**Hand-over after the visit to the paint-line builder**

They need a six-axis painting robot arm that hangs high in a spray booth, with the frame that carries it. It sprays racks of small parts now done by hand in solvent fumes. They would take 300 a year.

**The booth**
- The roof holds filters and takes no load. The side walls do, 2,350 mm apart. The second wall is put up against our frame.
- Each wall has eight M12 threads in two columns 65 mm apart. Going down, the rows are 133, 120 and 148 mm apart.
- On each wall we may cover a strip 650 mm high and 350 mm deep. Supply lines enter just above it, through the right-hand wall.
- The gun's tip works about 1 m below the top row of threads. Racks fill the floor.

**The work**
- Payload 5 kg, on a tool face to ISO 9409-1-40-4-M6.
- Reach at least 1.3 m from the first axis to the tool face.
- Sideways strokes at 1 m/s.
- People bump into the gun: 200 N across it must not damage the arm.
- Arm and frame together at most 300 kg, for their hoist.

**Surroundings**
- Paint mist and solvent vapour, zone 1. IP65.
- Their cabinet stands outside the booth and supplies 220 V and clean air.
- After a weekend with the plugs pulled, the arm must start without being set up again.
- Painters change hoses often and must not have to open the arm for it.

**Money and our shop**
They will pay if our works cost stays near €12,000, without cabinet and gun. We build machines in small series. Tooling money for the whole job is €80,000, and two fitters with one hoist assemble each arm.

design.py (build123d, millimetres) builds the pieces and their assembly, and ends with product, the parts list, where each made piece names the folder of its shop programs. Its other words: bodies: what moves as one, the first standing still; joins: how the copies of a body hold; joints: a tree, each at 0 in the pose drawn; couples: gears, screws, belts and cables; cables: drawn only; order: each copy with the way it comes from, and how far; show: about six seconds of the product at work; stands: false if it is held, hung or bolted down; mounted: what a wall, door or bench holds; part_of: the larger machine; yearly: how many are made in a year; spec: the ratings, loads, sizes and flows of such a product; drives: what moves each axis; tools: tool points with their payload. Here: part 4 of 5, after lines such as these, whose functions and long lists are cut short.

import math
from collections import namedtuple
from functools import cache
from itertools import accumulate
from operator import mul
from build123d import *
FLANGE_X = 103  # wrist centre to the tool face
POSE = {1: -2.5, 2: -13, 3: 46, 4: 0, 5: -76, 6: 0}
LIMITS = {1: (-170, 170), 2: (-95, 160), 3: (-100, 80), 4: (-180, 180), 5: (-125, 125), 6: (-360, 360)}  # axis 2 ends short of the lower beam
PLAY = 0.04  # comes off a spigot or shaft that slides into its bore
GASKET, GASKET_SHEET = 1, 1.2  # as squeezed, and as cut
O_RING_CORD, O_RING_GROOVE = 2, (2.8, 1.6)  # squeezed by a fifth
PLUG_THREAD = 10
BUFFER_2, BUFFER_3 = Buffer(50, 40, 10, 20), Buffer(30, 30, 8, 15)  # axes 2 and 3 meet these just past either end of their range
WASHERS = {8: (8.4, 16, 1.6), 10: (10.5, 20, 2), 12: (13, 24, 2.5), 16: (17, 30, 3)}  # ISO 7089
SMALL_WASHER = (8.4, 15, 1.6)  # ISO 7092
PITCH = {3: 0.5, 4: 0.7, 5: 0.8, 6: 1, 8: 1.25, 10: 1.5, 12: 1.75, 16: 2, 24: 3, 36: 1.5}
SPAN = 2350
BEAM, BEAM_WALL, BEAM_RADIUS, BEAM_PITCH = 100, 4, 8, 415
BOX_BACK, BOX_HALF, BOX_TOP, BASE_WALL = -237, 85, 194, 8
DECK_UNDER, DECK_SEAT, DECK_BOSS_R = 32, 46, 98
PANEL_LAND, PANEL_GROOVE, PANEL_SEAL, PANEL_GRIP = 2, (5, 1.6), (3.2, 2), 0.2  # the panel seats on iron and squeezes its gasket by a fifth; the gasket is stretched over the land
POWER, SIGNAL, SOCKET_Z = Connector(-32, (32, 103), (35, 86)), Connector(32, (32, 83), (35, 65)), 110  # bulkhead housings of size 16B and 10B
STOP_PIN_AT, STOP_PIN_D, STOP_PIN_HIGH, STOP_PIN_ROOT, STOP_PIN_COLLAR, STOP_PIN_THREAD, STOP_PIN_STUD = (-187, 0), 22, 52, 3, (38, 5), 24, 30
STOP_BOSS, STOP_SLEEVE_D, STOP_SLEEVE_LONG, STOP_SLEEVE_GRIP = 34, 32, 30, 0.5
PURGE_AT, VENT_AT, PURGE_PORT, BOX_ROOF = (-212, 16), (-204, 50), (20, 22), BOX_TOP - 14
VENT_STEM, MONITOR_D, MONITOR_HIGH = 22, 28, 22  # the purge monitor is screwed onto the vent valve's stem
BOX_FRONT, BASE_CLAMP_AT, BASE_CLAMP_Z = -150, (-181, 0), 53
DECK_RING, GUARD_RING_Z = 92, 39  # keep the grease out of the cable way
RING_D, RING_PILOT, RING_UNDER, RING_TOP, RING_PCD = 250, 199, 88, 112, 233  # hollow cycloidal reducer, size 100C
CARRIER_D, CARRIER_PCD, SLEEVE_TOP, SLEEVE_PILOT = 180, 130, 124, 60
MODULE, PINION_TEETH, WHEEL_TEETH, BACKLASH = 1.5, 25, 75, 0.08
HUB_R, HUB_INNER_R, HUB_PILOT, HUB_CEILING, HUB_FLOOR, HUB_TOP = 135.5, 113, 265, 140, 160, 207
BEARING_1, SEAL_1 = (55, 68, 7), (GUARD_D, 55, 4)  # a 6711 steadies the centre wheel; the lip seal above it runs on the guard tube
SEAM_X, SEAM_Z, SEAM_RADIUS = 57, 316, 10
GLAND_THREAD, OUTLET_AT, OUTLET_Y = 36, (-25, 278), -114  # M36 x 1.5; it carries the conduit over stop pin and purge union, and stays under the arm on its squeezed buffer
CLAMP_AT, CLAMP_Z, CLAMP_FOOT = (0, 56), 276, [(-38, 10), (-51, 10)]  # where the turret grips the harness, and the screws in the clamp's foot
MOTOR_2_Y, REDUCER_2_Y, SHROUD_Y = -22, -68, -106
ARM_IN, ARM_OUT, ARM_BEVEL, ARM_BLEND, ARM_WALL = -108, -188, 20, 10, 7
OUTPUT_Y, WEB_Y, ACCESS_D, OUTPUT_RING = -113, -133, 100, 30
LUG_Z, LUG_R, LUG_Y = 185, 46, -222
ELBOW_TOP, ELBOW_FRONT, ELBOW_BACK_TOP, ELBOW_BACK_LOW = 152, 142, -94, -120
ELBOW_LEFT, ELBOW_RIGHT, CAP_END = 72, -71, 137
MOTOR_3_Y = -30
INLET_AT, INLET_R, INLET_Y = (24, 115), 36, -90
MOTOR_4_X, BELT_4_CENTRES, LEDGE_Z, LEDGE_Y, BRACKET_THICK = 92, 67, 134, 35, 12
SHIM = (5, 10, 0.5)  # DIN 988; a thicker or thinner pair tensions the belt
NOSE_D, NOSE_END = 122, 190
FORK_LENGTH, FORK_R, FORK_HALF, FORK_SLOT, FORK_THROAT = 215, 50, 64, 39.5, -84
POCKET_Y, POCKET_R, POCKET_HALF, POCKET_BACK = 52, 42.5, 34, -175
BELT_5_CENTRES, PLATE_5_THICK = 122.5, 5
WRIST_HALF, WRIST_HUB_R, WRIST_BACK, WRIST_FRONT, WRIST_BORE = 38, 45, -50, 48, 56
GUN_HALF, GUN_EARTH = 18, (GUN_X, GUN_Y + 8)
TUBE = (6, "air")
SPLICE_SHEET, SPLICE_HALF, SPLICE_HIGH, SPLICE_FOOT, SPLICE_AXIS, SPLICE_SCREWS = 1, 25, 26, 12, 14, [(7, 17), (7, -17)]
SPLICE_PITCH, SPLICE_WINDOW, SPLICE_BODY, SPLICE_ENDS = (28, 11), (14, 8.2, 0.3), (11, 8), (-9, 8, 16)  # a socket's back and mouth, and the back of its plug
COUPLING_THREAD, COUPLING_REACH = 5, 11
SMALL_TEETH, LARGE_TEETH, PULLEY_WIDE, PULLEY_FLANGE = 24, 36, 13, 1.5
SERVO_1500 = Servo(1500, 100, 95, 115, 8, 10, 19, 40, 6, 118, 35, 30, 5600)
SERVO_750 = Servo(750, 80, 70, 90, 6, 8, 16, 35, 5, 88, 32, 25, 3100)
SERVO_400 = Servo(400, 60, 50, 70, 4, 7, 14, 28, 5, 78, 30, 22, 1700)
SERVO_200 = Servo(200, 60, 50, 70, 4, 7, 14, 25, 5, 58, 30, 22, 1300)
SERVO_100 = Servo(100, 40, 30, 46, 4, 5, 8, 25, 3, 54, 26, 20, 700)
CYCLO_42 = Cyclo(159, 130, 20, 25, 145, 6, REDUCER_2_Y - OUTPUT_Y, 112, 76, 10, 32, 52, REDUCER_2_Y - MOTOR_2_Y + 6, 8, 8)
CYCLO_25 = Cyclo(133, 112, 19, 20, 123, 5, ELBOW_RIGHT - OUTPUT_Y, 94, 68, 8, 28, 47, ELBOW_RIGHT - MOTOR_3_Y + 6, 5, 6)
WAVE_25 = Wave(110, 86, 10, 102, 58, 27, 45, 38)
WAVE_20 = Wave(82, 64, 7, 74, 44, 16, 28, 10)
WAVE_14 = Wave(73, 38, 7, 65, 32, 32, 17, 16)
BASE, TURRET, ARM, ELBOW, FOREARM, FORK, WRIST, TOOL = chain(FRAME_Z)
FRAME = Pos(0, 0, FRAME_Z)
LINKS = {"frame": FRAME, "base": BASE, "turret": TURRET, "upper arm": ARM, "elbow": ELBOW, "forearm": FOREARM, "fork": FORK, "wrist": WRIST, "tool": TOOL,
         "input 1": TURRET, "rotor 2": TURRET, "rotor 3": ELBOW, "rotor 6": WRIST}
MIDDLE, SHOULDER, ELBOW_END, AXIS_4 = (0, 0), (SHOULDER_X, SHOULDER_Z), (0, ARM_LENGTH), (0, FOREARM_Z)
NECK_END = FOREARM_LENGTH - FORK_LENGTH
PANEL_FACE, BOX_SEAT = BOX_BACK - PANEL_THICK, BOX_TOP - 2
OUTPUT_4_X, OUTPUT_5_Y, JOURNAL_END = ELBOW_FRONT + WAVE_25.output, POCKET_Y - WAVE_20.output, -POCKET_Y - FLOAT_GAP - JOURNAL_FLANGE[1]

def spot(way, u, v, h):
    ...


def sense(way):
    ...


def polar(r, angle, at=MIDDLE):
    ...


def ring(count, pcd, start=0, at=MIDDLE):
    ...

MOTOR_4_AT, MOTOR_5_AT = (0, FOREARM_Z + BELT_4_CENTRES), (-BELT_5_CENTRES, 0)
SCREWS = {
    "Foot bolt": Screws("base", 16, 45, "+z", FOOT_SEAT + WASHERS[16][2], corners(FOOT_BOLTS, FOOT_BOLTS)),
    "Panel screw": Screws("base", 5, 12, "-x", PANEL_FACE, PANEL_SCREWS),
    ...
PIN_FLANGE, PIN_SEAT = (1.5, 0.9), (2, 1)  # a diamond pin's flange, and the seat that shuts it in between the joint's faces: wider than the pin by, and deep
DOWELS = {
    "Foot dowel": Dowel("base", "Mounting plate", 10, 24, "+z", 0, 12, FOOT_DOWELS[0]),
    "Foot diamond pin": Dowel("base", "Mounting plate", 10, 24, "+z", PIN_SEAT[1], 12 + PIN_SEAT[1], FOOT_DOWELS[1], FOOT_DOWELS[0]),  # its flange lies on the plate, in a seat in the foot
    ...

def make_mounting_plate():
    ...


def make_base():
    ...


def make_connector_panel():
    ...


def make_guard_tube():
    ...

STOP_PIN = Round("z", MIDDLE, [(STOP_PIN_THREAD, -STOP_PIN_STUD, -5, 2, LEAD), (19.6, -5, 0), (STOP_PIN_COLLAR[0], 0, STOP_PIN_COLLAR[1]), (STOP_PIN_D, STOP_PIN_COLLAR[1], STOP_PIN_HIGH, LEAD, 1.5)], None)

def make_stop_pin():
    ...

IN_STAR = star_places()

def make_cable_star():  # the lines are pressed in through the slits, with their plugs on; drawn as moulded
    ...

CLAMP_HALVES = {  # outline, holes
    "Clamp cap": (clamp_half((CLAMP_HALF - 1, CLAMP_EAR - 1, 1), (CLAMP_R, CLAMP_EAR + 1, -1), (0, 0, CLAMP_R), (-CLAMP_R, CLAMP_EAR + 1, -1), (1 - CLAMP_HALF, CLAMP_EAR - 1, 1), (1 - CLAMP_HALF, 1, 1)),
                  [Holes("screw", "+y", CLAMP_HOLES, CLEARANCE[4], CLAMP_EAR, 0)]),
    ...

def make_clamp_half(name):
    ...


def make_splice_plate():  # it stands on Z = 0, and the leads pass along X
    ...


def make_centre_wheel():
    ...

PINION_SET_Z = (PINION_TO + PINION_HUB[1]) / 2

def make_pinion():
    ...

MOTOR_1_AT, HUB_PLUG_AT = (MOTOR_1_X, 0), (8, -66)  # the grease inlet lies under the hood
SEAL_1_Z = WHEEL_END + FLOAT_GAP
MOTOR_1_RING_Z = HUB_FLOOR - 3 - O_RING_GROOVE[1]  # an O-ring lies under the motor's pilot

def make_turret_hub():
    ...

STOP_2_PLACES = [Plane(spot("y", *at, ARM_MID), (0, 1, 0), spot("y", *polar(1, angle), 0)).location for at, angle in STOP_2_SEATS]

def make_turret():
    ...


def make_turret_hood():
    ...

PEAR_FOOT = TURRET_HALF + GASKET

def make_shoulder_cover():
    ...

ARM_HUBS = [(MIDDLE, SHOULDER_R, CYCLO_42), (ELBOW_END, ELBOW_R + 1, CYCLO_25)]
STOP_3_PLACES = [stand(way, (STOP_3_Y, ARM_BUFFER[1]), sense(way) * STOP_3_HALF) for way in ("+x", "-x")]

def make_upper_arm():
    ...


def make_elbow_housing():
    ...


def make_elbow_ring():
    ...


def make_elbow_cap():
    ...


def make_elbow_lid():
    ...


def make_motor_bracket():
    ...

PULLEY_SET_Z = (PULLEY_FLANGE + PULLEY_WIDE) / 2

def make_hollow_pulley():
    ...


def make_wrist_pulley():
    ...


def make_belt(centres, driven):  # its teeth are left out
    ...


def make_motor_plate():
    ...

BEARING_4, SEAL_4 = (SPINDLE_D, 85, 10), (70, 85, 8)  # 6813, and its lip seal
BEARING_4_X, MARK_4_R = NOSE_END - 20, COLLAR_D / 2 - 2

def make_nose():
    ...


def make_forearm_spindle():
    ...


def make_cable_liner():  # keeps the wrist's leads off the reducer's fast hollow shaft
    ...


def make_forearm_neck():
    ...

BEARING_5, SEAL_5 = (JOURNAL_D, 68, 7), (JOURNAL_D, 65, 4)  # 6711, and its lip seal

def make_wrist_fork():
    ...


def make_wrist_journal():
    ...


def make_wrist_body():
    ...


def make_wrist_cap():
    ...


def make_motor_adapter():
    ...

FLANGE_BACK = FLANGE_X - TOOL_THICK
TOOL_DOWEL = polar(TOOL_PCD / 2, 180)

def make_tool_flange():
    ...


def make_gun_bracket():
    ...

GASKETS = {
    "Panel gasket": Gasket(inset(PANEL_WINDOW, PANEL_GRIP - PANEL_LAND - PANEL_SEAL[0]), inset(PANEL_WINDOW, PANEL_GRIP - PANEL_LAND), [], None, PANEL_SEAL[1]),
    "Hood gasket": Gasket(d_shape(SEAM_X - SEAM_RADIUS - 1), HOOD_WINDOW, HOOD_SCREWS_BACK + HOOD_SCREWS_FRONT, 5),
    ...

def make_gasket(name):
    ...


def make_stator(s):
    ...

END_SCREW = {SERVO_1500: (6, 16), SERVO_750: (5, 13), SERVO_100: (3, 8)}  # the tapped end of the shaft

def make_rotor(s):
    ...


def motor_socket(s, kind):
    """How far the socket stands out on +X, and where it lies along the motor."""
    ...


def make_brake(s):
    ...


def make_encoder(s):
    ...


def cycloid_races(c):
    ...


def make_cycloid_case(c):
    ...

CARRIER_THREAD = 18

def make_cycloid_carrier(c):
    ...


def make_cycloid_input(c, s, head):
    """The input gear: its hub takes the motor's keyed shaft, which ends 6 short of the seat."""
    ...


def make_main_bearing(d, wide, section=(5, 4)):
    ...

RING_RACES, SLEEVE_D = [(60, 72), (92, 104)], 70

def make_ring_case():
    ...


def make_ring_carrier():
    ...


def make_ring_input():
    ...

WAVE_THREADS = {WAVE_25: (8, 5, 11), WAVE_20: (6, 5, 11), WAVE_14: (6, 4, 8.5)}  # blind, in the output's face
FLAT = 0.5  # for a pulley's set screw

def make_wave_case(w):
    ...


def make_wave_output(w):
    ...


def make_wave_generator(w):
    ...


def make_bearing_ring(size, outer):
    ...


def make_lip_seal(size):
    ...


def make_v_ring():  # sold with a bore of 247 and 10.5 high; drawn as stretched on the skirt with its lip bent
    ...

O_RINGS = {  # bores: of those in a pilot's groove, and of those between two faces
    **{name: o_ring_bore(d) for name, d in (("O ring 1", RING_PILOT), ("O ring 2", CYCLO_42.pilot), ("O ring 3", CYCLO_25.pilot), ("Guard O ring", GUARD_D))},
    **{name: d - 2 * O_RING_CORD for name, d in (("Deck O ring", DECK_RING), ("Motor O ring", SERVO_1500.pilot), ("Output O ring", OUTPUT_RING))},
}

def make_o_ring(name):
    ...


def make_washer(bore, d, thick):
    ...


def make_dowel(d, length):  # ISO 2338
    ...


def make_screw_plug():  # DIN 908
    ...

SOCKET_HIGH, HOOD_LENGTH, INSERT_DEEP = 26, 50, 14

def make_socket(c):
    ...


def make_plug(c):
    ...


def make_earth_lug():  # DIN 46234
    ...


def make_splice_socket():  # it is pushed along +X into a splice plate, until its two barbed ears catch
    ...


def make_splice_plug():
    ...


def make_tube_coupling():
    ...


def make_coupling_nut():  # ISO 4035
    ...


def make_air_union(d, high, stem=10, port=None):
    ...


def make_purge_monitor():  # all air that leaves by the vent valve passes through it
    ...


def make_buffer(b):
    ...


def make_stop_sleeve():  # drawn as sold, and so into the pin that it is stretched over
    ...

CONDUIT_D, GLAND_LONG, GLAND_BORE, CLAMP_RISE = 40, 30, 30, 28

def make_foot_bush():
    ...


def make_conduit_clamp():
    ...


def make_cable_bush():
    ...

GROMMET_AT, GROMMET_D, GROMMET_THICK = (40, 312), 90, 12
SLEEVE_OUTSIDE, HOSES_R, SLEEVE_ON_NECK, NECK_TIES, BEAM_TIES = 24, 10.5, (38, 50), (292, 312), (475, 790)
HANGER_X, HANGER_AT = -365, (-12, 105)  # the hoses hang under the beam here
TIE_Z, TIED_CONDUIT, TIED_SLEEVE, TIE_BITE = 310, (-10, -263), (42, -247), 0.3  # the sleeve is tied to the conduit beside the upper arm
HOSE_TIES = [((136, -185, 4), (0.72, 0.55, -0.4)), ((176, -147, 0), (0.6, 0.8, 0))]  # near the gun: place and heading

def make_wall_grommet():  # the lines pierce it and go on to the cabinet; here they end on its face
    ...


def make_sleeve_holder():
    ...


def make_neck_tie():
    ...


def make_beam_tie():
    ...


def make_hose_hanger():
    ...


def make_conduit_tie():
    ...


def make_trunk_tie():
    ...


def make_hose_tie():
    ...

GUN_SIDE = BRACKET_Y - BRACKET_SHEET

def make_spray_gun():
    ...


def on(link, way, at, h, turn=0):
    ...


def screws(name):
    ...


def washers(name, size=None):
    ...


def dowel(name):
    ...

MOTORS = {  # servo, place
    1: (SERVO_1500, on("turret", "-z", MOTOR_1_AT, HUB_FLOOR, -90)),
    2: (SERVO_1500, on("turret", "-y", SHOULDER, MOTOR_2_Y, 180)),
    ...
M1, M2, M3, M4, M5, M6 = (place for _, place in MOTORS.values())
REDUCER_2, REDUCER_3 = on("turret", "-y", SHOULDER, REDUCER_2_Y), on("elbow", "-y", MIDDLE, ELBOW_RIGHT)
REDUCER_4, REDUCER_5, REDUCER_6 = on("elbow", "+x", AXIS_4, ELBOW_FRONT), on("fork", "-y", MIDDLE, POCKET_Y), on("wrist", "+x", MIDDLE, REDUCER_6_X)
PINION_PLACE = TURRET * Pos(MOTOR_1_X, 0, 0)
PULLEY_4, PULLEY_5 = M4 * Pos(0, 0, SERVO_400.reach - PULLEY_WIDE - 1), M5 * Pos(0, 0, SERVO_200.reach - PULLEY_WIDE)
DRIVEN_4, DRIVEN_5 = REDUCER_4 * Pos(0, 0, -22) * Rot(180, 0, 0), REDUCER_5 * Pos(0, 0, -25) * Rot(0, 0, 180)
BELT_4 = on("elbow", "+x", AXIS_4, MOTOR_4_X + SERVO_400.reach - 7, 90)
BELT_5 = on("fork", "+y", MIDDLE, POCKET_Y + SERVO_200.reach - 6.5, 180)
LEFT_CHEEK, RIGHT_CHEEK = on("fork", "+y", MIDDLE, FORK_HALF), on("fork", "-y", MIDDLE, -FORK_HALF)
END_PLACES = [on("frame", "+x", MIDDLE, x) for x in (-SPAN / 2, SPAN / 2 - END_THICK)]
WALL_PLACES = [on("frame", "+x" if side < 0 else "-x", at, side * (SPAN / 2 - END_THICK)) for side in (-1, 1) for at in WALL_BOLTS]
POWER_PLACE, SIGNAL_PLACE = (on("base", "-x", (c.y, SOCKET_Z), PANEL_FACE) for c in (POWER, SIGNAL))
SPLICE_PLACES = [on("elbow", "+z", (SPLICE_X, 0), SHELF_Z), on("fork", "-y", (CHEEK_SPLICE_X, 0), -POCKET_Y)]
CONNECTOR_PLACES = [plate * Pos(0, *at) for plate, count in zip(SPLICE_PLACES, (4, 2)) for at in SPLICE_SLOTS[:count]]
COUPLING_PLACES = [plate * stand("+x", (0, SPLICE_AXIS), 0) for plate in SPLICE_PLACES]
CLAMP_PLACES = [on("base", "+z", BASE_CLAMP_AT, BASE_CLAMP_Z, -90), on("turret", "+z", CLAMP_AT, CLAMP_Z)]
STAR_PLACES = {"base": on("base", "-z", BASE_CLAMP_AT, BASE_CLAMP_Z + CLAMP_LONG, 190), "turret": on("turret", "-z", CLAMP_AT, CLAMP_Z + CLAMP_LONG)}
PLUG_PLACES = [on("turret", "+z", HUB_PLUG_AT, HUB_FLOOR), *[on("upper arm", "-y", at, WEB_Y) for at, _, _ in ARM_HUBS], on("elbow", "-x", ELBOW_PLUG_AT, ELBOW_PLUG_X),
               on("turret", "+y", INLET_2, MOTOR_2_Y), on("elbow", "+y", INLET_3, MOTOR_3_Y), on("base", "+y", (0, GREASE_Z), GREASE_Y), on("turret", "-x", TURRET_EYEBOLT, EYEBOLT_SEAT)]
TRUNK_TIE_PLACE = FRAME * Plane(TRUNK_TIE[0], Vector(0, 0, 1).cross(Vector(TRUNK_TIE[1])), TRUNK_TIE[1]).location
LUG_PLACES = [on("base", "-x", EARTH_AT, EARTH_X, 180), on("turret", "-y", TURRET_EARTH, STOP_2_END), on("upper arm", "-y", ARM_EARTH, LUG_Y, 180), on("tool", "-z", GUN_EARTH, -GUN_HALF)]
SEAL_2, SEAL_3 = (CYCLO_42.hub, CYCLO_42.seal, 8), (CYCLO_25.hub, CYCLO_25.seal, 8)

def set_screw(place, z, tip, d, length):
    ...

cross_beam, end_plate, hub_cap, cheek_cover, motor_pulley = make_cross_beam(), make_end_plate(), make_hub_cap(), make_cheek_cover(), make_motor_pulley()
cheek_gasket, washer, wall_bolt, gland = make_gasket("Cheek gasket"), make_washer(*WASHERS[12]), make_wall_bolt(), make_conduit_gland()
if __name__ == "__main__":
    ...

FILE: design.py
    earth_lug, screw_plug, clamp_cap, cable_star, splice_plate = make_earth_lug(), make_screw_plug(), make_clamp_half("Clamp cap"), make_cable_star(), make_splice_plate()
    large = [make(SERVO_1500) for make in (make_stator, make_rotor, make_brake, make_encoder)]
    assembly = Compound(children=[
        *[FRAME * Pos(0, BEAM / 2, z) * cross_beam for z in (BEAM_PITCH / 2, -BEAM_PITCH / 2)],  # Cross beam
        *[place * end_plate for place in END_PLACES],  # End plate
        BASE * make_mounting_plate(),  # Mounting plate-1
        *[place * washer for place in WALL_PLACES],  # Wall washer
        *[place * Pos(0, 0, WASHERS[12][2]) * wall_bolt for place in WALL_PLACES],  # Wall bolt
        dowel("Foot dowel"),  # Foot dowel-1
        dowel("Foot diamond pin"),  # Foot diamond pin-1
        BASE * make_base(),  # Base-1
        on("base", "+x", MIDDLE, BOX_BACK + PANEL_GROOVE[1] - PANEL_SEAL[1]) * make_gasket("Panel gasket"),  # Panel gasket-1
        BASE * make_connector_panel(),  # Connector panel-1
        POWER_PLACE * make_socket(POWER),  # Power socket-1
        POWER_PLACE * make_plug(POWER),  # Power plug-1
        SIGNAL_PLACE * make_socket(SIGNAL),  # Socket-1
        SIGNAL_PLACE * make_plug(SIGNAL),  # Plug-1
        on("base", "+z", STOP_PIN_AT, BOX_SEAT) * make_stop_pin(),  # Stop pin-1
        on("base", "-z", STOP_PIN_AT, BOX_SEAT + STOP_PIN_HIGH) * make_stop_sleeve(),  # Stop sleeve-1
        on("base", "+z", PURGE_AT, BOX_SEAT) * make_air_union(14, 48, port=PURGE_PORT),  # Purge union-1
        on("base", "+z", VENT_AT, BOX_SEAT) * make_air_union(10, 32, VENT_STEM),  # Vent valve-1
        on("base", "+z", VENT_AT, BOX_ROOF) * make_purge_monitor(),  # Purge monitor-1
        *[place * earth_lug for place in LUG_PLACES],  # Earth lug
        CLAMP_PLACES[0] * make_clamp_half("Base clamp"),  # Base clamp-1
        *[place * Rot(0, 0, 180) * clamp_cap for place in CLAMP_PLACES],  # Clamp cap
        *[place * cable_star for place in STAR_PLACES.values()],  # Cable star
        BASE * make_guard_tube(),  # Guard tube-1
        TURRET * make_ring_case(),  # Reducer 1 case-1
        BASE * make_ring_carrier(),  # Reducer 1 carrier-1
        TURRET * make_ring_input(),  # Reducer 1 input-1
        *[TURRET * Pos(0, 0, z) * make_main_bearing(CARRIER_D, 12) for z, _ in RING_RACES],  # Main bearing 1
        TURRET * Pos(0, 0, RING_TOP + 3.5) * make_o_ring("O ring 1"),  # O ring 1-1
        BASE * Pos(0, 0, GUARD_RING_Z) * make_o_ring("Guard O ring"),  # Guard O ring-1
        BASE * Pos(0, 0, DECK_SEAT - O_RING_GROOVE[1] / 2) * make_o_ring("Deck O ring"),  # Deck O ring-1
        on("turret", "+z", MOTOR_1_AT, MOTOR_1_RING_Z + O_RING_GROOVE[1] / 2) * make_o_ring("Motor O ring"),  # Motor O ring-1
        TURRET * make_centre_wheel(),  # Centre wheel-1
        TURRET * Pos(0, 0, HUB_CEILING) * make_bearing_ring(BEARING_1, True),  # Wheel bearing outer-1
        TURRET * Pos(0, 0, HUB_CEILING) * make_bearing_ring(BEARING_1, False),  # Wheel bearing inner-1
        PINION_PLACE * make_pinion(),  # Pinion-1
        set_screw(PINION_PLACE, PINION_SET_Z, SERVO_1500.shaft / 2, 5, 6),  # Pinion screw-1
        TURRET * make_turret_hub(),  # Turret hub-1
        on("turret", "-z", MIDDLE, SEAL_1_Z + SEAL_1[2]) * make_lip_seal(SEAL_1),  # Guard seal-1
        CLAMP_PLACES[1] * make_clamp_half("Harness clamp"),  # Harness clamp-1
        TURRET * make_v_ring(),  # V ring-1
        *[place * large[0] for place in (M1, M2)],  # Large stator
        *[place * large[1] for place in (M1 * Rot(0, 0, 90), M2)],  # Large rotor
        *[place * large[2] for place in (M1, M2)],  # Large brake
        *[place * large[3] for place in (M1, M2)],  # Large encoder
        TURRET * make_turret(),  # Turret-1
        TURRET * Pos(0, 0, SEAM_Z) * make_gasket("Hood gasket"),  # Hood gasket-1
        TURRET * make_turret_hood(),  # Turret hood-1
        on("turret", "-y", MIDDLE, PEAR_FOOT) * make_gasket("Shoulder gasket"),  # Shoulder gasket-1
        TURRET * make_shoulder_cover(),  # Shoulder cover-1
        *[TURRET * place * make_buffer(BUFFER_2) for place in STOP_2_PLACES],  # Shoulder buffer
        *[ARM * place * make_buffer(BUFFER_3) for place in STOP_3_PLACES],  # Buffer
        *[place * gland for place in (on("turret", "-y", OUTLET_AT, OUTLET_Y), on("elbow", "-y", INLET_AT, INLET_Y))],  # Conduit gland
        REDUCER_2 * make_cycloid_case(CYCLO_42),  # Reducer 2 case-1
        REDUCER_2 * Rot(0, 0, -POSE[2]) * make_cycloid_carrier(CYCLO_42),  # Reducer 2 carrier-1
        REDUCER_2 * Rot(0, 0, 180) * make_cycloid_input(CYCLO_42, SERVO_1500, 22),  # Reducer 2 input-1
        *[REDUCER_2 * Pos(0, 0, z) * make_main_bearing(CYCLO_42.carrier, 10) for z, _ in cycloid_races(CYCLO_42)],  # Main bearing 2
        REDUCER_2 * Pos(0, 0, -4) * make_o_ring("O ring 2"),  # O ring 2-1
        REDUCER_2 * Pos(0, 0, -CYCLO_42.back - 10) * make_lip_seal(SEAL_2),  # Input seal 2-1
        ARM * make_upper_arm(),  # Upper arm-1
        *[on("upper arm", "+y", at, OUTPUT_Y - O_RING_GROOVE[1] / 2) * make_o_ring("Output O ring") for at, _, _ in ARM_HUBS],  # Output O ring
        *washers("Output 2 screw"),  # Output 2 washer
        *washers("Output 3 screw"),  # Output 3 washer
        *[on("upper arm", "-y", at, ARM_OUT) * hub_cap for at in (MIDDLE, ELBOW_END)],  # Hub cap
        on("upper arm", "-y", (0, LUG_Z), LUG_Y) * make_conduit_clamp(),  # Conduit clamp-1
        ARM * make_sleeve_holder(),  # Sleeve holder-1
        *[on("upper arm", "-y", at, LUG_Y) * make_foot_bush() for at in SCREWS["Clamp screw"].at + SCREWS["Holder screw"].at],  # Foot bush
        REDUCER_3 * make_cycloid_case(CYCLO_25),  # Reducer 3 case-1
        REDUCER_3 * Rot(0, 0, POSE[3]) * make_cycloid_carrier(CYCLO_25),  # Reducer 3 carrier-1
        REDUCER_3 * Rot(0, 0, 90) * make_cycloid_input(CYCLO_25, SERVO_750, 19),  # Reducer 3 input-1
        *[REDUCER_3 * Pos(0, 0, z) * make_main_bearing(CYCLO_25.carrier, 10) for z, _ in cycloid_races(CYCLO_25)],  # Main bearing 3
        REDUCER_3 * Pos(0, 0, -4) * make_o_ring("O ring 3"),  # O ring 3-1
        REDUCER_3 * Pos(0, 0, -CYCLO_25.back - 10) * make_lip_seal(SEAL_3),  # Input seal 3-1
        ELBOW * make_elbow_housing(),  # Elbow housing-1
        ELBOW * make_elbow_ring(),  # Elbow ring-1
        M3 * make_stator(SERVO_750),  # Elbow stator-1
        M3 * make_rotor(SERVO_750),  # Elbow rotor-1
        M3 * make_brake(SERVO_750),  # Elbow brake-1
        M3 * make_encoder(SERVO_750),  # Elbow encoder-1
        on("elbow", "+y", MIDDLE, ELBOW_LEFT) * make_gasket("Cap gasket"),  # Cap gasket-1
        ELBOW * make_elbow_cap(),  # Elbow cap-1
        ELBOW * Pos(0, 0, ELBOW_TOP) * make_gasket("Lid gasket"),  # Lid gasket-1
        ELBOW * make_elbow_lid(),  # Elbow lid-1
        ELBOW * make_motor_bracket(),  # Motor bracket-1
        *[on("elbow", "-z", at, LEDGE_Z) * make_washer(*SHIM) for at in SCREWS["Bracket screw"].at],  # Belt shim
        *[place * splice_plate for place in SPLICE_PLACES],  # Splice plate
        *[place * make_tube_coupling() for place in COUPLING_PLACES],  # Tube coupling
        *[place * Pos(0, 0, SPLICE_SHEET) * make_coupling_nut() for place in COUPLING_PLACES],  # Coupling nut
        *[place * make_splice_socket() for place in CONNECTOR_PLACES],  # Wrist socket
        *[place * make_splice_plug() for place in CONNECTOR_PLACES],  # Wrist plug
        M4 * make_stator(SERVO_400),  # Roll stator-1
        M4 * make_rotor(SERVO_400),  # Roll rotor-1
        M4 * make_brake(SERVO_400),  # Roll brake-1
        M4 * make_encoder(SERVO_400),  # Roll encoder-1
        *[place * motor_pulley for place in (PULLEY_4, PULLEY_5)],  # Motor pulley
        *[set_screw(place, PULLEY_SET_Z, SERVO_400.shaft / 2, 4, 8) for place in (PULLEY_4, PULLEY_5)],  # Motor pulley screw
        DRIVEN_4 * make_hollow_pulley(),  # Hollow pulley-1
        set_screw(DRIVEN_4, PULLEY_SET_Z, WAVE_25.input_d / 2 - FLAT, 4, 6),  # Hollow pulley screw-1
        BELT_4 * make_belt(BELT_4_CENTRES, LARGE_TEETH),  # Roll belt-1
        REDUCER_4 * make_wave_case(WAVE_25),  # Reducer 4 case-1
        REDUCER_4 * make_wave_output(WAVE_25),  # Reducer 4 output-1
        REDUCER_4 * make_wave_generator(WAVE_25),  # Reducer 4 input-1
        REDUCER_4 * Pos(0, 0, 13) * make_main_bearing(WAVE_25.output_d, 8, (3, 5)),  # Crossed rollers 4-1
        ELBOW * make_nose(),  # Nose-1
        on("elbow", "+x", AXIS_4, BEARING_4_X) * make_bearing_ring(BEARING_4, True),  # Nose bearing outer-1
        on("elbow", "+x", AXIS_4, BEARING_4_X) * make_bearing_ring(BEARING_4, False),  # Nose bearing inner-1
        on("elbow", "-x", AXIS_4, NOSE_END - 1) * make_lip_seal(SEAL_4),  # Nose seal-1
        FOREARM * make_forearm_spindle(),  # Forearm spindle-1
        FOREARM * make_cable_liner(),  # Cable liner-1
        FOREARM * make_forearm_neck(),  # Forearm neck-1
        FORK * make_wrist_fork(),  # Wrist fork-1
        *[place * cheek_gasket for place in (LEFT_CHEEK, RIGHT_CHEEK)],  # Cheek gasket
        *[place * Pos(0, 0, GASKET) * cheek_cover for place in (LEFT_CHEEK, RIGHT_CHEEK)],  # Cheek cover
        FORK * make_motor_plate(),  # Motor plate-1
        M5 * make_stator(SERVO_200),  # Bend stator-1
        M5 * make_rotor(SERVO_200),  # Bend rotor-1
        M5 * make_brake(SERVO_200),  # Bend brake-1
        M5 * make_encoder(SERVO_200),  # Bend encoder-1
        DRIVEN_5 * make_wrist_pulley(),  # Wrist pulley-1
        set_screw(DRIVEN_5, PULLEY_SET_Z, WAVE_20.input_d / 2 - FLAT, 4, 10),  # Wrist pulley screw-1
        BELT_5 * make_belt(BELT_5_CENTRES, SMALL_TEETH),  # Bend belt-1
        REDUCER_5 * make_wave_case(WAVE_20),  # Reducer 5 case-1
        REDUCER_5 * Rot(0, 0, -POSE[5]) * make_wave_output(WAVE_20),  # Reducer 5 output-1
        REDUCER_5 * make_wave_generator(WAVE_20),  # Reducer 5 input-1
        REDUCER_5 * Pos(0, 0, 4) * make_main_bearing(WAVE_20.output_d, 6, (2.5, 4)),  # Crossed rollers 5-1
        on("fork", "+y", MIDDLE, -POCKET_Y) * make_bearing_ring(BEARING_5, True),  # Cheek bearing outer-1
        on("fork", "+y", MIDDLE, -POCKET_Y) * make_bearing_ring(BEARING_5, False),  # Cheek bearing inner-1
        on("fork", "-y", MIDDLE, -FORK_SLOT - 1) * make_lip_seal(SEAL_5),  # Cheek seal-1
        WRIST * make_wrist_journal(),  # Wrist journal-1
        on("wrist", "-y", MIDDLE, JOURNAL_END) * make_cable_bush(),  # Cable bush-1
        WRIST * make_wrist_body(),  # Wrist body-1
        WRIST * make_wrist_cap(),  # Wrist cap-1
        WRIST * make_motor_adapter(),  # Motor adapter-1
        M6 * make_stator(SERVO_100),  # Twist stator-1
        M6 * make_rotor(SERVO_100),  # Twist rotor-1
        M6 * make_brake(SERVO_100),  # Twist brake-1
        M6 * make_encoder(SERVO_100),  # Twist encoder-1
        REDUCER_6 * make_wave_case(WAVE_14),  # Reducer 6 case-1
        REDUCER_6 * make_wave_output(WAVE_14),  # Reducer 6 output-1
        REDUCER_6 * Rot(0, 0, 180) * make_wave_generator(WAVE_14),  # Reducer 6 input-1
        REDUCER_6 * Pos(0, 0, 20) * make_main_bearing(WAVE_14.output_d, 6, (3, 5)),  # Crossed rollers 6-1
        TOOL * make_tool_flange(),  # Tool flange-1
        on("tool", "+x", TOOL_DOWEL, FLANGE_X - 6) * make_dowel(6, 10),  # Tool dowel-1
        TOOL * make_gun_bracket(),  # Gun bracket-1
        TOOL * make_spray_gun(),  # Spray gun-1
        *[place * screw_plug for place in PLUG_PLACES],  # Screw plug
        on("frame", "-x", GROMMET_AT, SPAN / 2) * make_wall_grommet(),  # Wall grommet-1
        *[FRAME * Pos(x, 0, 0) * make_beam_tie() for x in BEAM_TIES],  # Beam tie
        *[FOREARM * Pos(x, 0, 0) * make_neck_tie() for x in NECK_TIES],  # Neck tie
        FRAME * Pos(HANGER_X, 0, 0) * make_hose_hanger(),  # Hose hanger-1
        TRUNK_TIE_PLACE * make_trunk_tie(),  # Trunk tie-1
        ARM * Pos(0, 0, TIE_Z) * make_conduit_tie(),  # Conduit tie-1
        *[TOOL * Plane(at, z_dir=along).location * make_hose_tie() for at, along in HOSE_TIES],  # Hose tie
        *washers("Foot bolt"),  # Foot washer
        *washers("Turret screw", SMALL_WASHER),  # Turret washer
        dowel("Carrier dowel"),  # Carrier dowel-1
        dowel("Ring dowel"),  # Ring dowel-1
        dowel("Hub dowel"),  # Hub dowel-1
        dowel("Hub diamond pin"),  # Hub diamond pin-1
        dowel("Case 2 dowel"),  # Case 2 dowel-1
        dowel("Output 2 dowel"),  # Output 2 dowel-1
        dowel("Output 3 dowel"),  # Output 3 dowel-1
        dowel("Case 3 dowel"),  # Case 3 dowel-1
        dowel("Spindle dowel"),  # Spindle dowel-1
        dowel("Collar dowel"),  # Collar dowel-1
        dowel("Fork dowel"),  # Fork dowel-1
        dowel("Output 5 dowel"),  # Output 5 dowel-1
        dowel("Output 6 dowel"),  # Output 6 dowel-1
        *screws("Foot bolt"),  # Foot bolt
        *screws("Panel screw"),  # Panel screw
        *screws("Socket screw"),  # Socket screw
        *screws("Earth screw"),  # Earth screw
        *screws("Base clamp screw"),  # Base clamp screw
        *screws("Guard screw"),  # Guard screw
        *screws("Carrier screw"),  # Carrier screw
        *screws("Ring screw"),  # Ring screw
        *screws("Wheel screw"),  # Wheel screw
        *screws("Motor 1 screw"),  # Motor 1 screw
        *screws("Harness screw"),  # Harness screw
        *screws("Harness cap screw"),  # Harness cap screw
        *screws("Turret earth screw"),  # Turret earth screw
        *screws("Turret screw"),  # Turret screw
        *screws("Hood screw"),  # Hood screw
        *screws("Long hood screw"),  # Long hood screw
        *screws("Motor 2 screw"),  # Motor 2 screw
        *screws("Case 2 screw"),  # Case 2 screw
        *screws("Input 2 screw"),  # Input 2 screw
        *screws("Shoulder cover screw"),  # Shoulder cover screw
        *screws("Output 2 screw"),  # Output 2 screw
        *screws("Output 3 screw"),  # Output 3 screw
        *screws("Hub cap screw"),  # Hub cap screw
        *screws("Clamp screw"),  # Clamp screw
        *screws("Holder screw"),  # Holder screw
        *screws("Arm earth screw"),  # Arm earth screw
        *screws("Case 3 screw"),  # Case 3 screw
        *screws("Motor 3 screw"),  # Motor 3 screw
        *screws("Input 3 screw"),  # Input 3 screw
        *screws("Elbow cap screw"),  # Elbow cap screw
        *screws("Lid screw"),  # Lid screw
        *screws("Motor 4 screw"),  # Motor 4 screw
        *screws("Bracket screw"),  # Bracket screw
        *screws("Splice screw"),  # Splice screw
        *screws("Nose screw"),  # Nose screw
        *screws("Spindle screw"),  # Spindle screw
        *screws("Collar screw"),  # Collar screw
        *screws("Fork screw"),  # Fork screw
        *screws("Case 5 screw"),  # Case 5 screw
        *screws("Motor 5 screw"),  # Motor 5 screw
        *screws("Plate screw"),  # Plate screw
        *screws("Left cheek screw"),  # Left cheek screw
        *screws("Right cheek screw"),  # Right cheek screw
        *screws("Cheek splice screw"),  # Cheek splice screw
        *screws("Output 5 screw"),  # Output 5 screw
        *screws("Journal screw"),  # Journal screw
        *screws("Motor 6 screw"),  # Motor 6 screw
        *screws("Case 6 screw"),  # Case 6 screw
        *screws("Input 6 screw"),  # Input 6 screw
        *screws("Wrist cap screw"),  # Wrist cap screw
        *screws("Flange screw"),  # Flange screw
        *screws("Tool screw"),  # Tool screw
        *screws("Gun screw"),  # Gun screw
        *screws("Gun earth screw"),  # Gun earth screw
    ])


# ======== The product

def point(link, *p):
    return [round(v, 3) for v in (LINKS[link] * Pos(*p)).position]


def heading(link, *v):
    return [round(c, 5) for c in ((LINKS[link] * Pos(*v)).position - LINKS[link].position).normalized()]


def pointing(link, way):
    return heading(link, *spot(way, 0, 0, sense(way)))


def copies(name, count=None):
    return [f"{name}-{k + 1}" for k in range(count or len(SCREWS[name].at))]


def one(*names):
    return [f"{name}-1" for name in names]


ORANGE, CREAM, IRON, ALLOY, BAR = "#e2661f paint", "#f1ecd2 paint", "ductile iron", "aluminium A356", "aluminium 6061-T6"
GEAR_STEEL = "case-hardening steel 16MnCr5"
MADE = {  # material, finish
    "Cross beam": ("mild steel S235", CREAM), "End plate": ("mild steel S235", CREAM), "Mounting plate": ("mild steel S235", CREAM),
    "Base": (IRON, ORANGE), "Connector panel": ("mild steel S235", "dark grey paint"),
    "Stop pin": ("structural steel S355", "zinc steel"), "Guard tube": ("steel C45", "blackened steel"),
    "Centre wheel": (GEAR_STEEL, "steel"), "Pinion": (GEAR_STEEL, "steel"), "Turret hub": (ALLOY, "aluminium"),
    **{name: (ALLOY, ORANGE) for name in ("Turret", "Turret hood", "Shoulder cover", "Upper arm", "Elbow housing", "Elbow cap", "Elbow lid", "Wrist fork", "Cheek cover", "Wrist body")},
    **{name: (BAR, ORANGE) for name in ("Hub cap", "Elbow ring", "Nose", "Forearm neck", "Wrist cap", "Motor adapter")},
    **{name: (BAR, "aluminium") for name in ("Motor bracket", "Motor pulley", "Hollow pulley", "Wrist pulley")},
    "Forearm spindle": ("steel C45", ORANGE), "Motor plate": ("mild steel S235", "zinc steel"), "Wrist journal": ("steel C45", "blackened steel"), "Cable liner": ("steel C45", "blackened steel"),
    "Tool flange": ("stainless steel 304", "stainless steel"), "Gun bracket": ("stainless steel 304", "stainless steel"),
    **{name: (BAR, "aluminium") for name in CLAMP_HALVES}, "Splice plate": ("mild steel S235", "zinc steel"),
    **{name: ("rubber FKM", "#a8481a rubber") for name in GASKETS}, "Cable star": ("rubber NBR", "black rubber"),
}


def thread(d, start, end, at=MIDDLE, male=False):
    return {"male": male, "d": d, "pitch": PITCH[d], "from": [*at, start], "to": [*at, end]}


def bought(name, finish, grams, threads=None, **more):
    return {"bought": name, "finish": finish, "grams": grams, **({"threads": threads} if threads else {}), **more}


def servo_pieces(prefix, s):
    name = f"AC servo motor {s.watts} W 220 V, {s.square} flange, keyed shaft {s.shaft} x {s.reach}, with oil seal, thermal protector, 24 V brake and 17-bit absolute encoder that counts turns without a battery"
    end = [thread(END_SCREW[s][0], s.reach, s.reach - END_SCREW[s][1])] if s in END_SCREW else None
    return {f"{prefix} stator": bought(name, "black paint", round(0.55 * s.grams)), f"{prefix} rotor": bought(name, "steel", round(0.22 * s.grams), end),
            f"{prefix} brake": bought(name, "dark grey paint", round(0.18 * s.grams)), f"{prefix} encoder": bought(name, "red plastic", round(0.05 * s.grams))}


def cycloid_pieces(axis, name, c, grams):
    holes = [thread(c.output_screw, c.output, c.output - CARRIER_THREAD, at) for at in ring(8, c.output_pcd, 22.5)]
    return {f"Reducer {axis} case": bought(name, "blackened steel", round(0.33 * grams)), f"Reducer {axis} carrier": bought(name, "steel", round(0.55 * grams), holes),
            f"Reducer {axis} input": bought(name, "steel", round(0.04 * grams)), f"Main bearing {axis}": bought(name, "chrome", round(0.04 * grams))}


def wave_pieces(axis, name, w, case, output, generator, rollers, finish="blackened steel"):
    count, d, deep = WAVE_THREADS[w]
    holes = [thread(d, w.output, w.output - deep, at) for at in ring(count, w.output_pcd)]
    return {f"Reducer {axis} case": bought(name, finish, case), f"Reducer {axis} output": bought(name, "steel", output, holes),
            f"Reducer {axis} input": bought(name, "steel", generator), f"Crossed rollers {axis}": bought(name, "chrome", rollers)}


def lip_seal(size, grams):
    return bought("lip seal {} x {} x {} FKM".format(*size), "black rubber", grams, material="rubber FKM")


def diamond_pin(p):
    return bought(f"flanged diamond pin {p.d} x {p.length}, hardened and ground, shank r6 x {p.deep - PIN_SEAT[1]}, head {p.d - PLAY:g}", "steel", round(0.005 * p.d ** 2 * p.length, 1))


RING_UNIT = "hollow cycloidal reducer, size 100C, 1:36.75"
POWER_CONNECTOR = "heavy-duty connector, size 16B, 6 poles of 40 A, 8 of 16 A, 17 of 10 A and earth frame, 250 V, IP65, keyed"
SIGNAL_CONNECTOR = "heavy-duty connector, size 10B, 42 poles and earth, 10 A 250 V, IP65, keyed"
SPLICE, THIN_BEARING = "latching connector, 2.5 pitch, 8 poles, 6.5 A 250 V, panel ears, one coding for each lead; sold made up, its back moulded onto the sheath", "ball bearing 6711-2RS, 55 x 68 x 7"
PAINTED_SCREWS = ("Turret screw", "Hub cap screw", "Hood screw", "Long hood screw", "Shoulder cover screw", "Elbow cap screw", "Lid screw")
PIECES = {
    **{name: {"folder": name.lower().replace(" ", "_"), "material": material, "finish": finish} for name, (material, finish) in MADE.items()},
    **{name: {"bought": f"ISO4762 M{s.d}x{s.length}", "finish": ORANGE if name in PAINTED_SCREWS else "blackened steel"} for name, s in SCREWS.items()},
    "Wall bolt": {"bought": "ISO4017 M12x35", "hosted": True}, "Wall washer": {"bought": "ISO7089 M12"},
    "Tool dowel": {"bought": "ISO2338 6x10"},
    **{name: diamond_pin(p) if p.centre else {"bought": f"ISO2338 {p.d}x{p.length}"} for name, p in DOWELS.items()},
    "Pinion screw": {"bought": "ISO4026 M5x6"}, "Motor pulley screw": {"bought": "ISO4026 M4x8"}, "Hollow pulley screw": {"bought": "ISO4026 M4x6"}, "Wrist pulley screw": {"bought": "ISO4026 M4x10"},
    **servo_pieces("Large", SERVO_1500), **servo_pieces("Elbow", SERVO_750), **servo_pieces("Roll", SERVO_400), **servo_pieces("Bend", SERVO_200), **servo_pieces("Twist", SERVO_100),
    "Reducer 1 case": bought(RING_UNIT, "blackened steel", 6500), "Main bearing 1": bought(RING_UNIT, "chrome", 500),
    "Reducer 1 carrier": bought(RING_UNIT, "steel", 10500, [thread(10, DECK_SEAT, DECK_SEAT + 20, at) for at in SCREWS["Carrier screw"].at]),
    "Reducer 1 input": bought(RING_UNIT, "steel", 1500, [thread(5, SLEEVE_TOP, SLEEVE_TOP - 11, at) for at in SCREWS["Wheel screw"].at]),
    **cycloid_pieces(2, "cycloidal reducer, size 42N, 1:126", CYCLO_42, 6300), **cycloid_pieces(3, "cycloidal reducer, size 25N, 1:108", CYCLO_25, 3800),
    **wave_pieces(4, "hollow strain wave reducer, size 25, 1:50", WAVE_25, 850, 250, 280, 100), **wave_pieces(5, "flat strain wave reducer, size 20, 1:80", WAVE_20, 350, 150, 110, 40),
    **wave_pieces(6, "strain wave reducer, size 14, 1:50", WAVE_14, 390, 100, 50, 40, "steel"),

    **{name: {"bought": f"ORING {bore}x{O_RING_CORD}"} for name, bore in O_RINGS.items()},
    "Foot washer": {"bought": "ISO7089 M16"}, "Turret washer": bought("washer ISO 7092, 8.4 x 15 x 1.6, 300 HV", ORANGE, 1.5),
    "Output 2 washer": {"bought": "ISO7089 M10"}, "Output 3 washer": {"bought": "ISO7089 M8"}, "Belt shim": bought("shim ring DIN 988, 5 x 10 x 0.5", "steel", 0.2),
    "Wrist socket": bought(SPLICE, "black plastic", 2.5, material="PA6"), "Wrist plug": bought(SPLICE, "black plastic", 2, material="PA6"),
    "Tube coupling": bought("bulkhead barb coupling for 4 mm tube, M5", "brass", 2, [thread(COUPLING_THREAD, 0, 6, male=True)]), "Coupling nut": {"bought": "ISO4035 M5"},
    "Earth lug": bought("ring terminal DIN 46234, 5 - 2.5, tinned copper", "chrome", 1),
    "Guard seal": lip_seal(SEAL_1, 5), "Input seal 2": lip_seal(SEAL_2, 15), "Input seal 3": lip_seal(SEAL_3, 12), "Nose seal": lip_seal(SEAL_4, 22), "Cheek seal": lip_seal(SEAL_5, 6),
    "V ring": bought("V-ring seal VL-275 FKM, for shafts of 265 to 290", "black rubber", 45, material="rubber FKM"),
    "Nose bearing outer": bought("ball bearing 6813-2RS, 65 x 85 x 10", "steel", 70), "Nose bearing inner": bought("ball bearing 6813-2RS, 65 x 85 x 10", "steel", 60),
    **{f"{place} bearing {part}": bought(THIN_BEARING, "steel", grams) for place in ("Wheel", "Cheek") for part, grams in (("outer", 27), ("inner", 23))},
    "Roll belt": bought("toothed belt HTD 285-5M-9", "black rubber", 10, material="rubber CR"), "Bend belt": bought("toothed belt HTD 365-5M-9", "black rubber", 13, material="rubber CR"),
    "Power socket": bought(POWER_CONNECTOR, "grey paint", 230), "Power plug": bought(POWER_CONNECTOR, "grey paint", 330),
    "Socket": bought(SIGNAL_CONNECTOR, "grey paint", 160), "Plug": bought(SIGNAL_CONNECTOR, "grey paint", 240),
    "Purge union": bought("swivel union for 6 mm hose with needle valve, M10, its stem with a push-in end for 4 mm tube", "chrome", 50, [thread(10, 0, -10, male=True)]),
    "Vent valve": bought("relief valve 5 mbar with spark arrester, M10", "chrome", 30, [thread(10, 0, -VENT_STEM, male=True)]),
    "Purge monitor": bought("air flow switch 30 l/min, two reed contacts 24 V, intrinsically safe, M10", "brass", 60, [thread(10, 0, -12)]),
    "Buffer": bought("stop buffer 30 x 30, polyurethane 90 Shore A on a steel plate, M8", "#d9661f plastic", 40, [thread(BUFFER_3.thread, 0, -BUFFER_3.stud, male=True)]),
    "Shoulder buffer": bought("stop buffer 50 x 40, polyurethane 90 Shore A on a steel plate, M10", "#d9661f plastic", 140, [thread(BUFFER_2.thread, 0, -BUFFER_2.stud, male=True)]),
    "Stop sleeve": bought("polyurethane bush 21.5 x 32 x 30, 90 Shore A", "#d9661f rubber", 16, material="TPU"),
    "Conduit gland": bought("conduit gland M36 x 1.5 for 40 mm conduit", "black plastic", 45, [thread(GLAND_THREAD, 0, -14, male=True)]),
    "Conduit clamp": bought("conduit holder for 40 mm conduit", "#d9d2bd plastic", 35), "Sleeve holder": bought("conduit holder for 25 mm conduit", "#d9d2bd plastic", 16),
    "Foot bush": bought("flanged compression limiter 6.6 x 11 x 6, steel", "zinc steel", 4), "Cable bush": bought("snap-in cable bush 30, PA", "black plastic", 3),
    "Screw plug": bought("screw plug M10 with sealing ring", ORANGE, 6, [thread(PLUG_THREAD, 0, -8, male=True)]),
    "Wall grommet": bought("cable entry membrane, 90 round, IP65", "#3c4656 plastic", 70),
    "Beam tie": bought("cable tie 4.8 x 530", "dark grey plastic", 3), "Neck tie": bought("cable tie 4.8 x 370", "black plastic", 2),
    "Hose hanger": bought("cable tie 4.8 x 530", "white plastic", 3), "Conduit tie": bought("cable tie 4.8 x 250", "white plastic", 1),
    "Trunk tie": bought("cable tie 4.8 x 120", "black plastic", 0.6), "Hose tie": bought("cable tie 4.8 x 120", "white plastic", 0.6),
    "Spray gun": bought("automatic air spray gun, 1.0 nozzle", "stainless steel", 520,
                        [{"male": False, "d": 6, "pitch": 1, "from": [x, GUN_SIDE, z], "to": [x, GUN_SIDE - 11, z]} for x, z in SCREWS["Gun screw"].at] + [thread(5, -GUN_HALF, 9 - GUN_HALF, GUN_EARTH)]),
}
PIECES["Stop pin"]["threads"] = [thread(STOP_PIN_THREAD, *STOP_PIN.outside[0][2:0:-1], male=True)]
PIECES["Base"]["threads"] = [thread(STOP_PIN_THREAD, BOX_SEAT, BOX_TOP - STOP_BOSS, STOP_PIN_AT)]


def motor(prefix, k=1):
    return [f"{prefix} {part}-{k}" for part in ("stator", "brake", "encoder")]


def screws_of(*links):
    """The screws and dowels of those links."""
    return [copy for name, s in SCREWS.items() if s.link in links for copy in copies(name)] + one(*[name for name, p in DOWELS.items() if p.link in links])


WRIST_SOCKETS, WRIST_PLUGS = copies("Wrist socket", 6), copies("Wrist plug", 6)  # four in the elbow, two in the right cheek
BODIES = {
    "base": one("Base", "Reducer 1 carrier"),
    "turret": one("Turret", "Turret hub", "Turret hood", "Hood gasket", "Shoulder cover", "Shoulder gasket", "Reducer 1 case", "O ring 1", "Motor O ring", "Guard seal", "V ring", "Harness clamp", "Screw plug", "Reducer 2 case", "O ring 2", "Input seal 2", "Conduit gland")
    + ["Wheel bearing outer-1", "Screw plug-5", "Screw plug-8", "Earth lug-2", "Clamp cap-2", "Cable star-2"] + copies("Shoulder buffer", 2) + copies("Turret washer", 6)
    + copies("Main bearing 1", 2) + copies("Main bearing 2", 2) + motor("Large") + motor("Large", 2) + screws_of("turret"),
    "upper arm": one("Upper arm", "Reducer 2 carrier", "Reducer 3 carrier", "Conduit clamp", "Sleeve holder", "Conduit tie") + copies("Hub cap", 2) + ["Screw plug-2", "Screw plug-3", "Buffer-1", "Buffer-2", "Earth lug-3"]
    + copies("Foot bush", 4) + copies("Output O ring", 2) + copies("Output 2 washer", 8) + copies("Output 3 washer", 8) + screws_of("upper arm"),
    "elbow": one("Elbow housing", "Elbow ring", "Elbow cap", "Cap gasket", "Elbow lid", "Lid gasket", "Reducer 3 case", "O ring 3", "Input seal 3", "Motor bracket", "Roll belt", "Reducer 4 case", "Crossed rollers 4",
                 "Nose", "Nose bearing outer", "Nose seal", "Splice plate", "Tube coupling", "Coupling nut") + copies("Belt shim", 2) + ["Conduit gland-2", "Screw plug-4", "Screw plug-6"]
    + WRIST_SOCKETS[:4] + WRIST_PLUGS[:4] + copies("Main bearing 3", 2) + motor("Elbow") + motor("Roll") + screws_of("elbow"),
    "forearm": one("Forearm neck", "Forearm spindle", "Cable liner", "Reducer 4 output", "Nose bearing inner", "Wrist fork", "Motor plate", "Bend belt", "Reducer 5 case", "Crossed rollers 5", "Cheek bearing outer", "Cheek seal")
    + ["Splice plate-2", "Tube coupling-2", "Coupling nut-2"] + WRIST_SOCKETS[4:] + WRIST_PLUGS[4:]
    + copies("Neck tie", 2) + copies("Cheek cover", 2) + copies("Cheek gasket", 2) + motor("Bend") + screws_of("forearm", "fork"),
    "wrist": one("Wrist body", "Wrist cap", "Wrist journal", "Cable bush", "Cheek bearing inner", "Reducer 5 output", "Motor adapter", "Reducer 6 case", "Crossed rollers 6") + motor("Twist") + screws_of("wrist"),
    "tool": one("Tool flange", "Reducer 6 output", "Tool dowel", "Gun bracket", "Spray gun") + ["Earth lug-4"] + copies("Hose tie", 2) + screws_of("tool"),
    "input 1": one("Reducer 1 input", "Centre wheel", "Wheel bearing inner") + screws_of("input 1"),
    "rotor 1": one("Large rotor", "Pinion", "Pinion screw"),
    "rotor 2": ["Large rotor-2", "Reducer 2 input-1"] + screws_of("rotor 2"),
    "rotor 3": one("Elbow rotor", "Reducer 3 input") + screws_of("rotor 3"),
    "input 4": one("Reducer 4 input", "Hollow pulley", "Hollow pulley screw"),
    "rotor 4": one("Roll rotor", "Motor pulley", "Motor pulley screw"),
    "input 5": one("Reducer 5 input", "Wrist pulley", "Wrist pulley screw"),
    "rotor 5": ["Bend rotor-1", "Motor pulley-2", "Motor pulley screw-2"],
    "rotor 6": one("Twist rotor", "Reducer 6 input") + screws_of("rotor 6"),
}


def hinge(name, carrier, moves, link, way, at, h):
    return {"name": name, "type": "hinge", "on": carrier, "moves": moves, "at": point(link, *spot(way, *at, h)), "axis": pointing(link, way)}


def axis(k, *where):
    return {**hinge(f"axis {k}", *where), "range": [limit - POSE[k] for limit in LIMITS[k]]}


JOINTS = [
    axis(1, "base", "turret", "base", "+z", MIDDLE, RING_UNDER), axis(2, "turret", "upper arm", "turret", "+y", SHOULDER, REDUCER_2_Y),
    axis(3, "upper arm", "elbow", "elbow", "+y", MIDDLE, ELBOW_RIGHT), axis(4, "elbow", "forearm", "elbow", "+x", AXIS_4, BEARING_4_X),
    axis(5, "forearm", "wrist", "fork", "+y", MIDDLE, 0), axis(6, "wrist", "tool", "wrist", "+x", MIDDLE, FLANGE_BACK),
    hinge("input 1", "turret", "input 1", "turret", "+z", MIDDLE, RING_UNDER), hinge("rotor 1", "turret", "rotor 1", "turret", "+z", MOTOR_1_AT, HUB_FLOOR),
    hinge("rotor 2", "turret", "rotor 2", "turret", "+y", SHOULDER, MOTOR_2_Y), hinge("rotor 3", "elbow", "rotor 3", "elbow", "+y", MIDDLE, MOTOR_3_Y),
    hinge("input 4", "elbow", "input 4", "elbow", "+x", AXIS_4, ELBOW_FRONT), hinge("rotor 4", "elbow", "rotor 4", "elbow", "+x", MOTOR_4_AT, MOTOR_4_X),
    hinge("input 5", "forearm", "input 5", "fork", "+y", MIDDLE, POCKET_Y), hinge("rotor 5", "forearm", "rotor 5", "fork", "+y", MOTOR_5_AT, POCKET_Y),
    hinge("rotor 6", "wrist", "rotor 6", "wrist", "+x", MIDDLE, WRIST_FRONT),
]


def reduced(follows, k, ratio, output):
    return {"follows": follows, "drive": f"axis {k}", "ratio": ratio, "between": one(f"Reducer {k} input", f"Reducer {k} {output}"), "unit": True}


COUPLES = [
    reduced("input 1", 1, -36.75, "carrier"), {"follows": "rotor 1", "drive": "input 1", "ratio": -WHEEL_TEETH / PINION_TEETH, "between": one("Pinion", "Centre wheel")},
    reduced("rotor 2", 2, 126, "carrier"), reduced("rotor 3", 3, -108, "carrier"),
    reduced("input 4", 4, -50, "output"), {"follows": "rotor 4", "drive": "input 4", "between": one("Motor pulley", "Hollow pulley"), "belt": "Roll belt-1"},
    reduced("input 5", 5, -80, "output"), {"follows": "rotor 5", "drive": "input 5", "between": ["Motor pulley-2", "Wrist pulley-1"], "belt": "Bend belt-1"},
    reduced("rotor 6", 6, -50, "output"),
]


def drive(k, prefix, copy, rated, peak, speed):
    return {"joint": f"axis {k}", "by": [f"{prefix} stator-{copy}", f"{prefix} rotor-{copy}"], "rated": rated, "peak": peak, "speed": speed, "brake": True}


# The lesser of the reducer's rating and motor torque x ratio x efficiency (0.85 cycloidal, 0.7 strain wave)
DRIVES = [
    drive(1, "Large", 1, 445, 1330, 160),  # 4.77 N m x 110.25
    drive(2, "Large", 2, 412, 1029, 176),  # 4.77 N m x 126
    drive(3, "Elbow", 1, 219, 612, 191),  # 2.39 N m x 108
    drive(4, "Roll", 1, 39, 98, 392),  # 1.27 N m x 75
    drive(5, "Bend", 1, 24, 51, 392),  # 0.64 N m x 80, at 5230 of the motor's 6000 rpm
    drive(6, "Twist", 1, 7, 23, 600),  # 0.32 N m x 50
]

# A cable's way is a list of stations; its direction is worked out where none is given.
Station = namedtuple("Station", "link at heading", defaults=[None])


def via(link, *points):
    return [Station(link, Vector(point(link, *p[:3])), Vector(pointing(link, p[3])) if len(p) > 3 else None) for p in points]


def aimed(link, at, along):
    return [Station(link, Vector(point(link, *at)), Vector(heading(link, *along)))]


def laid(radius, stations):
    """Straight runs with a bend of that radius at each corner."""
    way = [stations[0]._replace(heading=(stations[1].at - stations[0].at).normalized())]
    for before, corner, after in zip(stations, stations[1:], stations[2:]):
        a, b = (corner.at - before.at).normalized(), (after.at - corner.at).normalized()
        half = math.radians(a.get_angle(b)) / 2
        if half < 0.05:
            way.append(corner._replace(heading=(a + b).normalized()))
            continue
        lead, sag = radius * math.tan(half), radius / math.cos(half) - radius
        middle = [Station(corner.link, corner.at + (b - a).normalized() * sag, (a + b).normalized())] if half > 0.35 else []
        way += [Station(corner.link, corner.at - a * lead, a), *middle, Station(corner.link, corner.at + b * lead, b)]
    return way + [stations[-1]._replace(heading=(stations[-1].at - stations[-2].at).normalized())]


def draped(stations):
    """A free run: each station looks along the circle through its neighbours."""
    way = []
    for before, here, after in zip(stations[:1] + stations, stations, stations[1:] + stations[-1:]):
        a, b = here.at - before.at, after.at - here.at
        along = a * b.dot(b) + b * a.dot(a) if a.length and b.length else a + b
        way.append(here if here.heading is not None else here._replace(heading=along.normalized()))
    return way


def beside(way, across, u, v):
    """The same way for one strand of a bundle, untwisted."""
    strand, last = [], way[0].heading
    across -= last * across.dot(last)
    for station in way:
        across = (across - (last + station.heading) * (across.dot(station.heading) / (1 + last.dot(station.heading)))).normalized()
        strand.append(station._replace(at=station.at + across * u + station.heading.cross(across) * v))
        last = station.heading
    return strand


def further(station, by):
    return [station, station._replace(at=station.at + station.heading * by)]


def cable(d, finish, way):
    body = {"frame": "base", "fork": "forearm"}
    return {"d": d, "finish": finish, "through": [[body.get(s.link, s.link), [round(c, 2) for c in s.at], [round(c, 4) for c in s.heading]] for s in way]}


def plugged(k, kind, face):
    """Where the lead's plug sits on a motor's socket: on its outer face, its front or a side."""
    servo, place = MOTORS[k]
    x, z = motor_socket(servo, kind)
    near = x - servo.square * (0.04 if kind == "power" else 0.08)
    p = {"+x": (x, 0, z), "+z": (near, 0, z + 7), "+y": (near, servo.square / 10, z), "-y": (near, -servo.square / 10, z)}[face]
    return [Station(("turret", "turret", "elbow", "elbow", "fork", "wrist")[k - 1], (place * Pos(*p)).position)]


def contact(c, y, z):
    """A contact of a base socket, from its middle."""
    return PANEL_FACE + INSERT_DEEP, c.y + y, SOCKET_Z + z


def lead_contact(k, kind):
    """Where a lead's sheath ends behind its base socket."""
    return contact(POWER if kind == "power" else SIGNAL, -7 if k % 2 else 7, 35 - 10 * k)


def placed(link, place, at, along=None):
    """A station in the frame of a placed piece."""
    return [Station(link, (place * Pos(*at)).position, (place * Pos(*along)).position - place.position if along else None)]


def in_star(line, link, depth):
    """On the line through its hole in that link's cable star, so far below the star's top."""
    return placed(link, STAR_PLACES[link], (*IN_STAR[line], depth), (0, 0, 1))


def at_splice(line, link, side, beyond=0):
    """The line's end behind its socket (-1) or its plug (1); the tube is pushed onto its coupling."""
    end = side * COUPLING_REACH if line == TUBE else SPLICE_ENDS[1 + side]
    return placed(link, SPLICE_PLACES[link == "fork"], (end + side * beyond, *WRIST_LEADS[line][0]), (1, 0, 0))


def coil(link, way, turns):
    """Stations at (radius, angle, height) round a joint's axis."""
    return via(link, *[tuple(spot(way, *polar(r, angle), h)) for r, angle, h in turns])


# The harness but for its conduit. Its leads are torsion cables for 360 degrees a metre, and lie free
#   at axis 1 for 0.7 m: from the base clamp through the tunnel, up the guard tube, round a loop in the hood and down to the harness clamp;
#   at axis 4 for 0.5 m: from the elbow's connectors through the liner and a coil in the neck;
#   at axis 5 for 0.4 m: from the cheek's connectors round a coil that winds and unwinds, and through the journal.
TUNNEL_Z, FLOOR_Z, BUNDLE_AT, BUNDLE_PCD, TWIST_FROM, TWIST_TO, LOOP_R, LOOP_TOP, LOOP_Y = 19, 11.2, (-2, 7.5), 16, 45, 166, 38, 370, -22
NECK_COIL_R, NECK_COIL_STEPS, NECK_COIL_FROM, NECK_COIL_TO = 29, 20, 184, NECK_END
CONDUIT = (further(*via("turret", (OUTLET_AT[0], OUTLET_Y - 9, OUTLET_AT[1], "-y")), GLAND_LONG - 9)
           + aimed("turret", (21, -274, OUTLET_AT[1] - 6), (0.72, -0.69, 0.05)) + aimed("turret", (125, -328, 329), (0.59, -0.12, 0.8))
           + aimed("upper arm", (18, -299, 56), (0.11, 0.47, 0.88)) + aimed("upper arm", (0, LUG_Y - CLAMP_RISE, LUG_Z), (-0.04, 0.04, 1))
           + aimed("upper arm", (*TIED_CONDUIT, TIE_Z), (-0.12, -0.17, 1)) + aimed("upper arm", (-33, -301, 459), (0.09, -0.07, 1))
           + aimed("elbow", (1, -257, 47), (0.08, 0.59, 0.81)) + further(*via("elbow", (INLET_AT[0], INLET_Y - GLAND_LONG, INLET_AT[1], "+y")), GLAND_LONG - 9))
LOOP = laid(LOOP_R, via("turret", (0, 0, TWIST_TO), (0, 0, 200), (0, LOOP_Y, 300), (0, LOOP_Y, LOOP_TOP), (*CLAMP_AT, LOOP_TOP), (*CLAMP_AT, CLAMP_Z)))
NECK_COIL = draped(via("forearm", (NECK_COIL_FROM, 0, 0, "+x"))
                   + coil("forearm", "x", [(NECK_COIL_R * math.sin(math.pi * k / NECK_COIL_STEPS) ** 2, 40 * k, NECK_COIL_FROM + (NECK_COIL_TO - NECK_COIL_FROM) * k / NECK_COIL_STEPS) for k in range(1, NECK_COIL_STEPS)])
                   + via("forearm", (NECK_COIL_TO, 0, 0, "+x")))
CHEEK_Y = -POCKET_Y - 12
CHEEK_COIL = draped(coil("fork", "y", [(45, -174, CHEEK_Y), *[(35 - 0.4 * k, -130 + 43 * k, CHEEK_Y - 1.1 * k) for k in range(10)], (28, 281, -74), (21, 308, -74), (14, 332, -74), (7, 43, -68)])
                    + via("fork", (2, -57, 8.5, "+y")))


def looped(line, place):
    """One line of the loop, which shifts from its place in the guard tube to its place in the star."""
    low, high = (beside(LOOP, Vector(pointing("turret", "+x")), *at) for at in (place, IN_STAR[line]))
    return low[:3] + high[3:]


BASE_BUNDLE = laid(26, via("base", (BOX_FRONT + 5, BUNDLE_AT[1], TUNNEL_Z), (-85, BUNDLE_AT[1], FLOOR_Z), (*BUNDLE_AT, FLOOR_Z), (*BUNDLE_AT, TWIST_FROM)))
ARM_BUNDLE = (laid(30, via("turret", (34, 16, 226), (54, -52, 240), (OUTLET_AT[0], -52, OUTLET_AT[1]), (OUTLET_AT[0], -85, OUTLET_AT[1])))
              + CONDUIT + via("elbow", (INLET_AT[0], INLET_Y + 14, INLET_AT[1], "+y")))
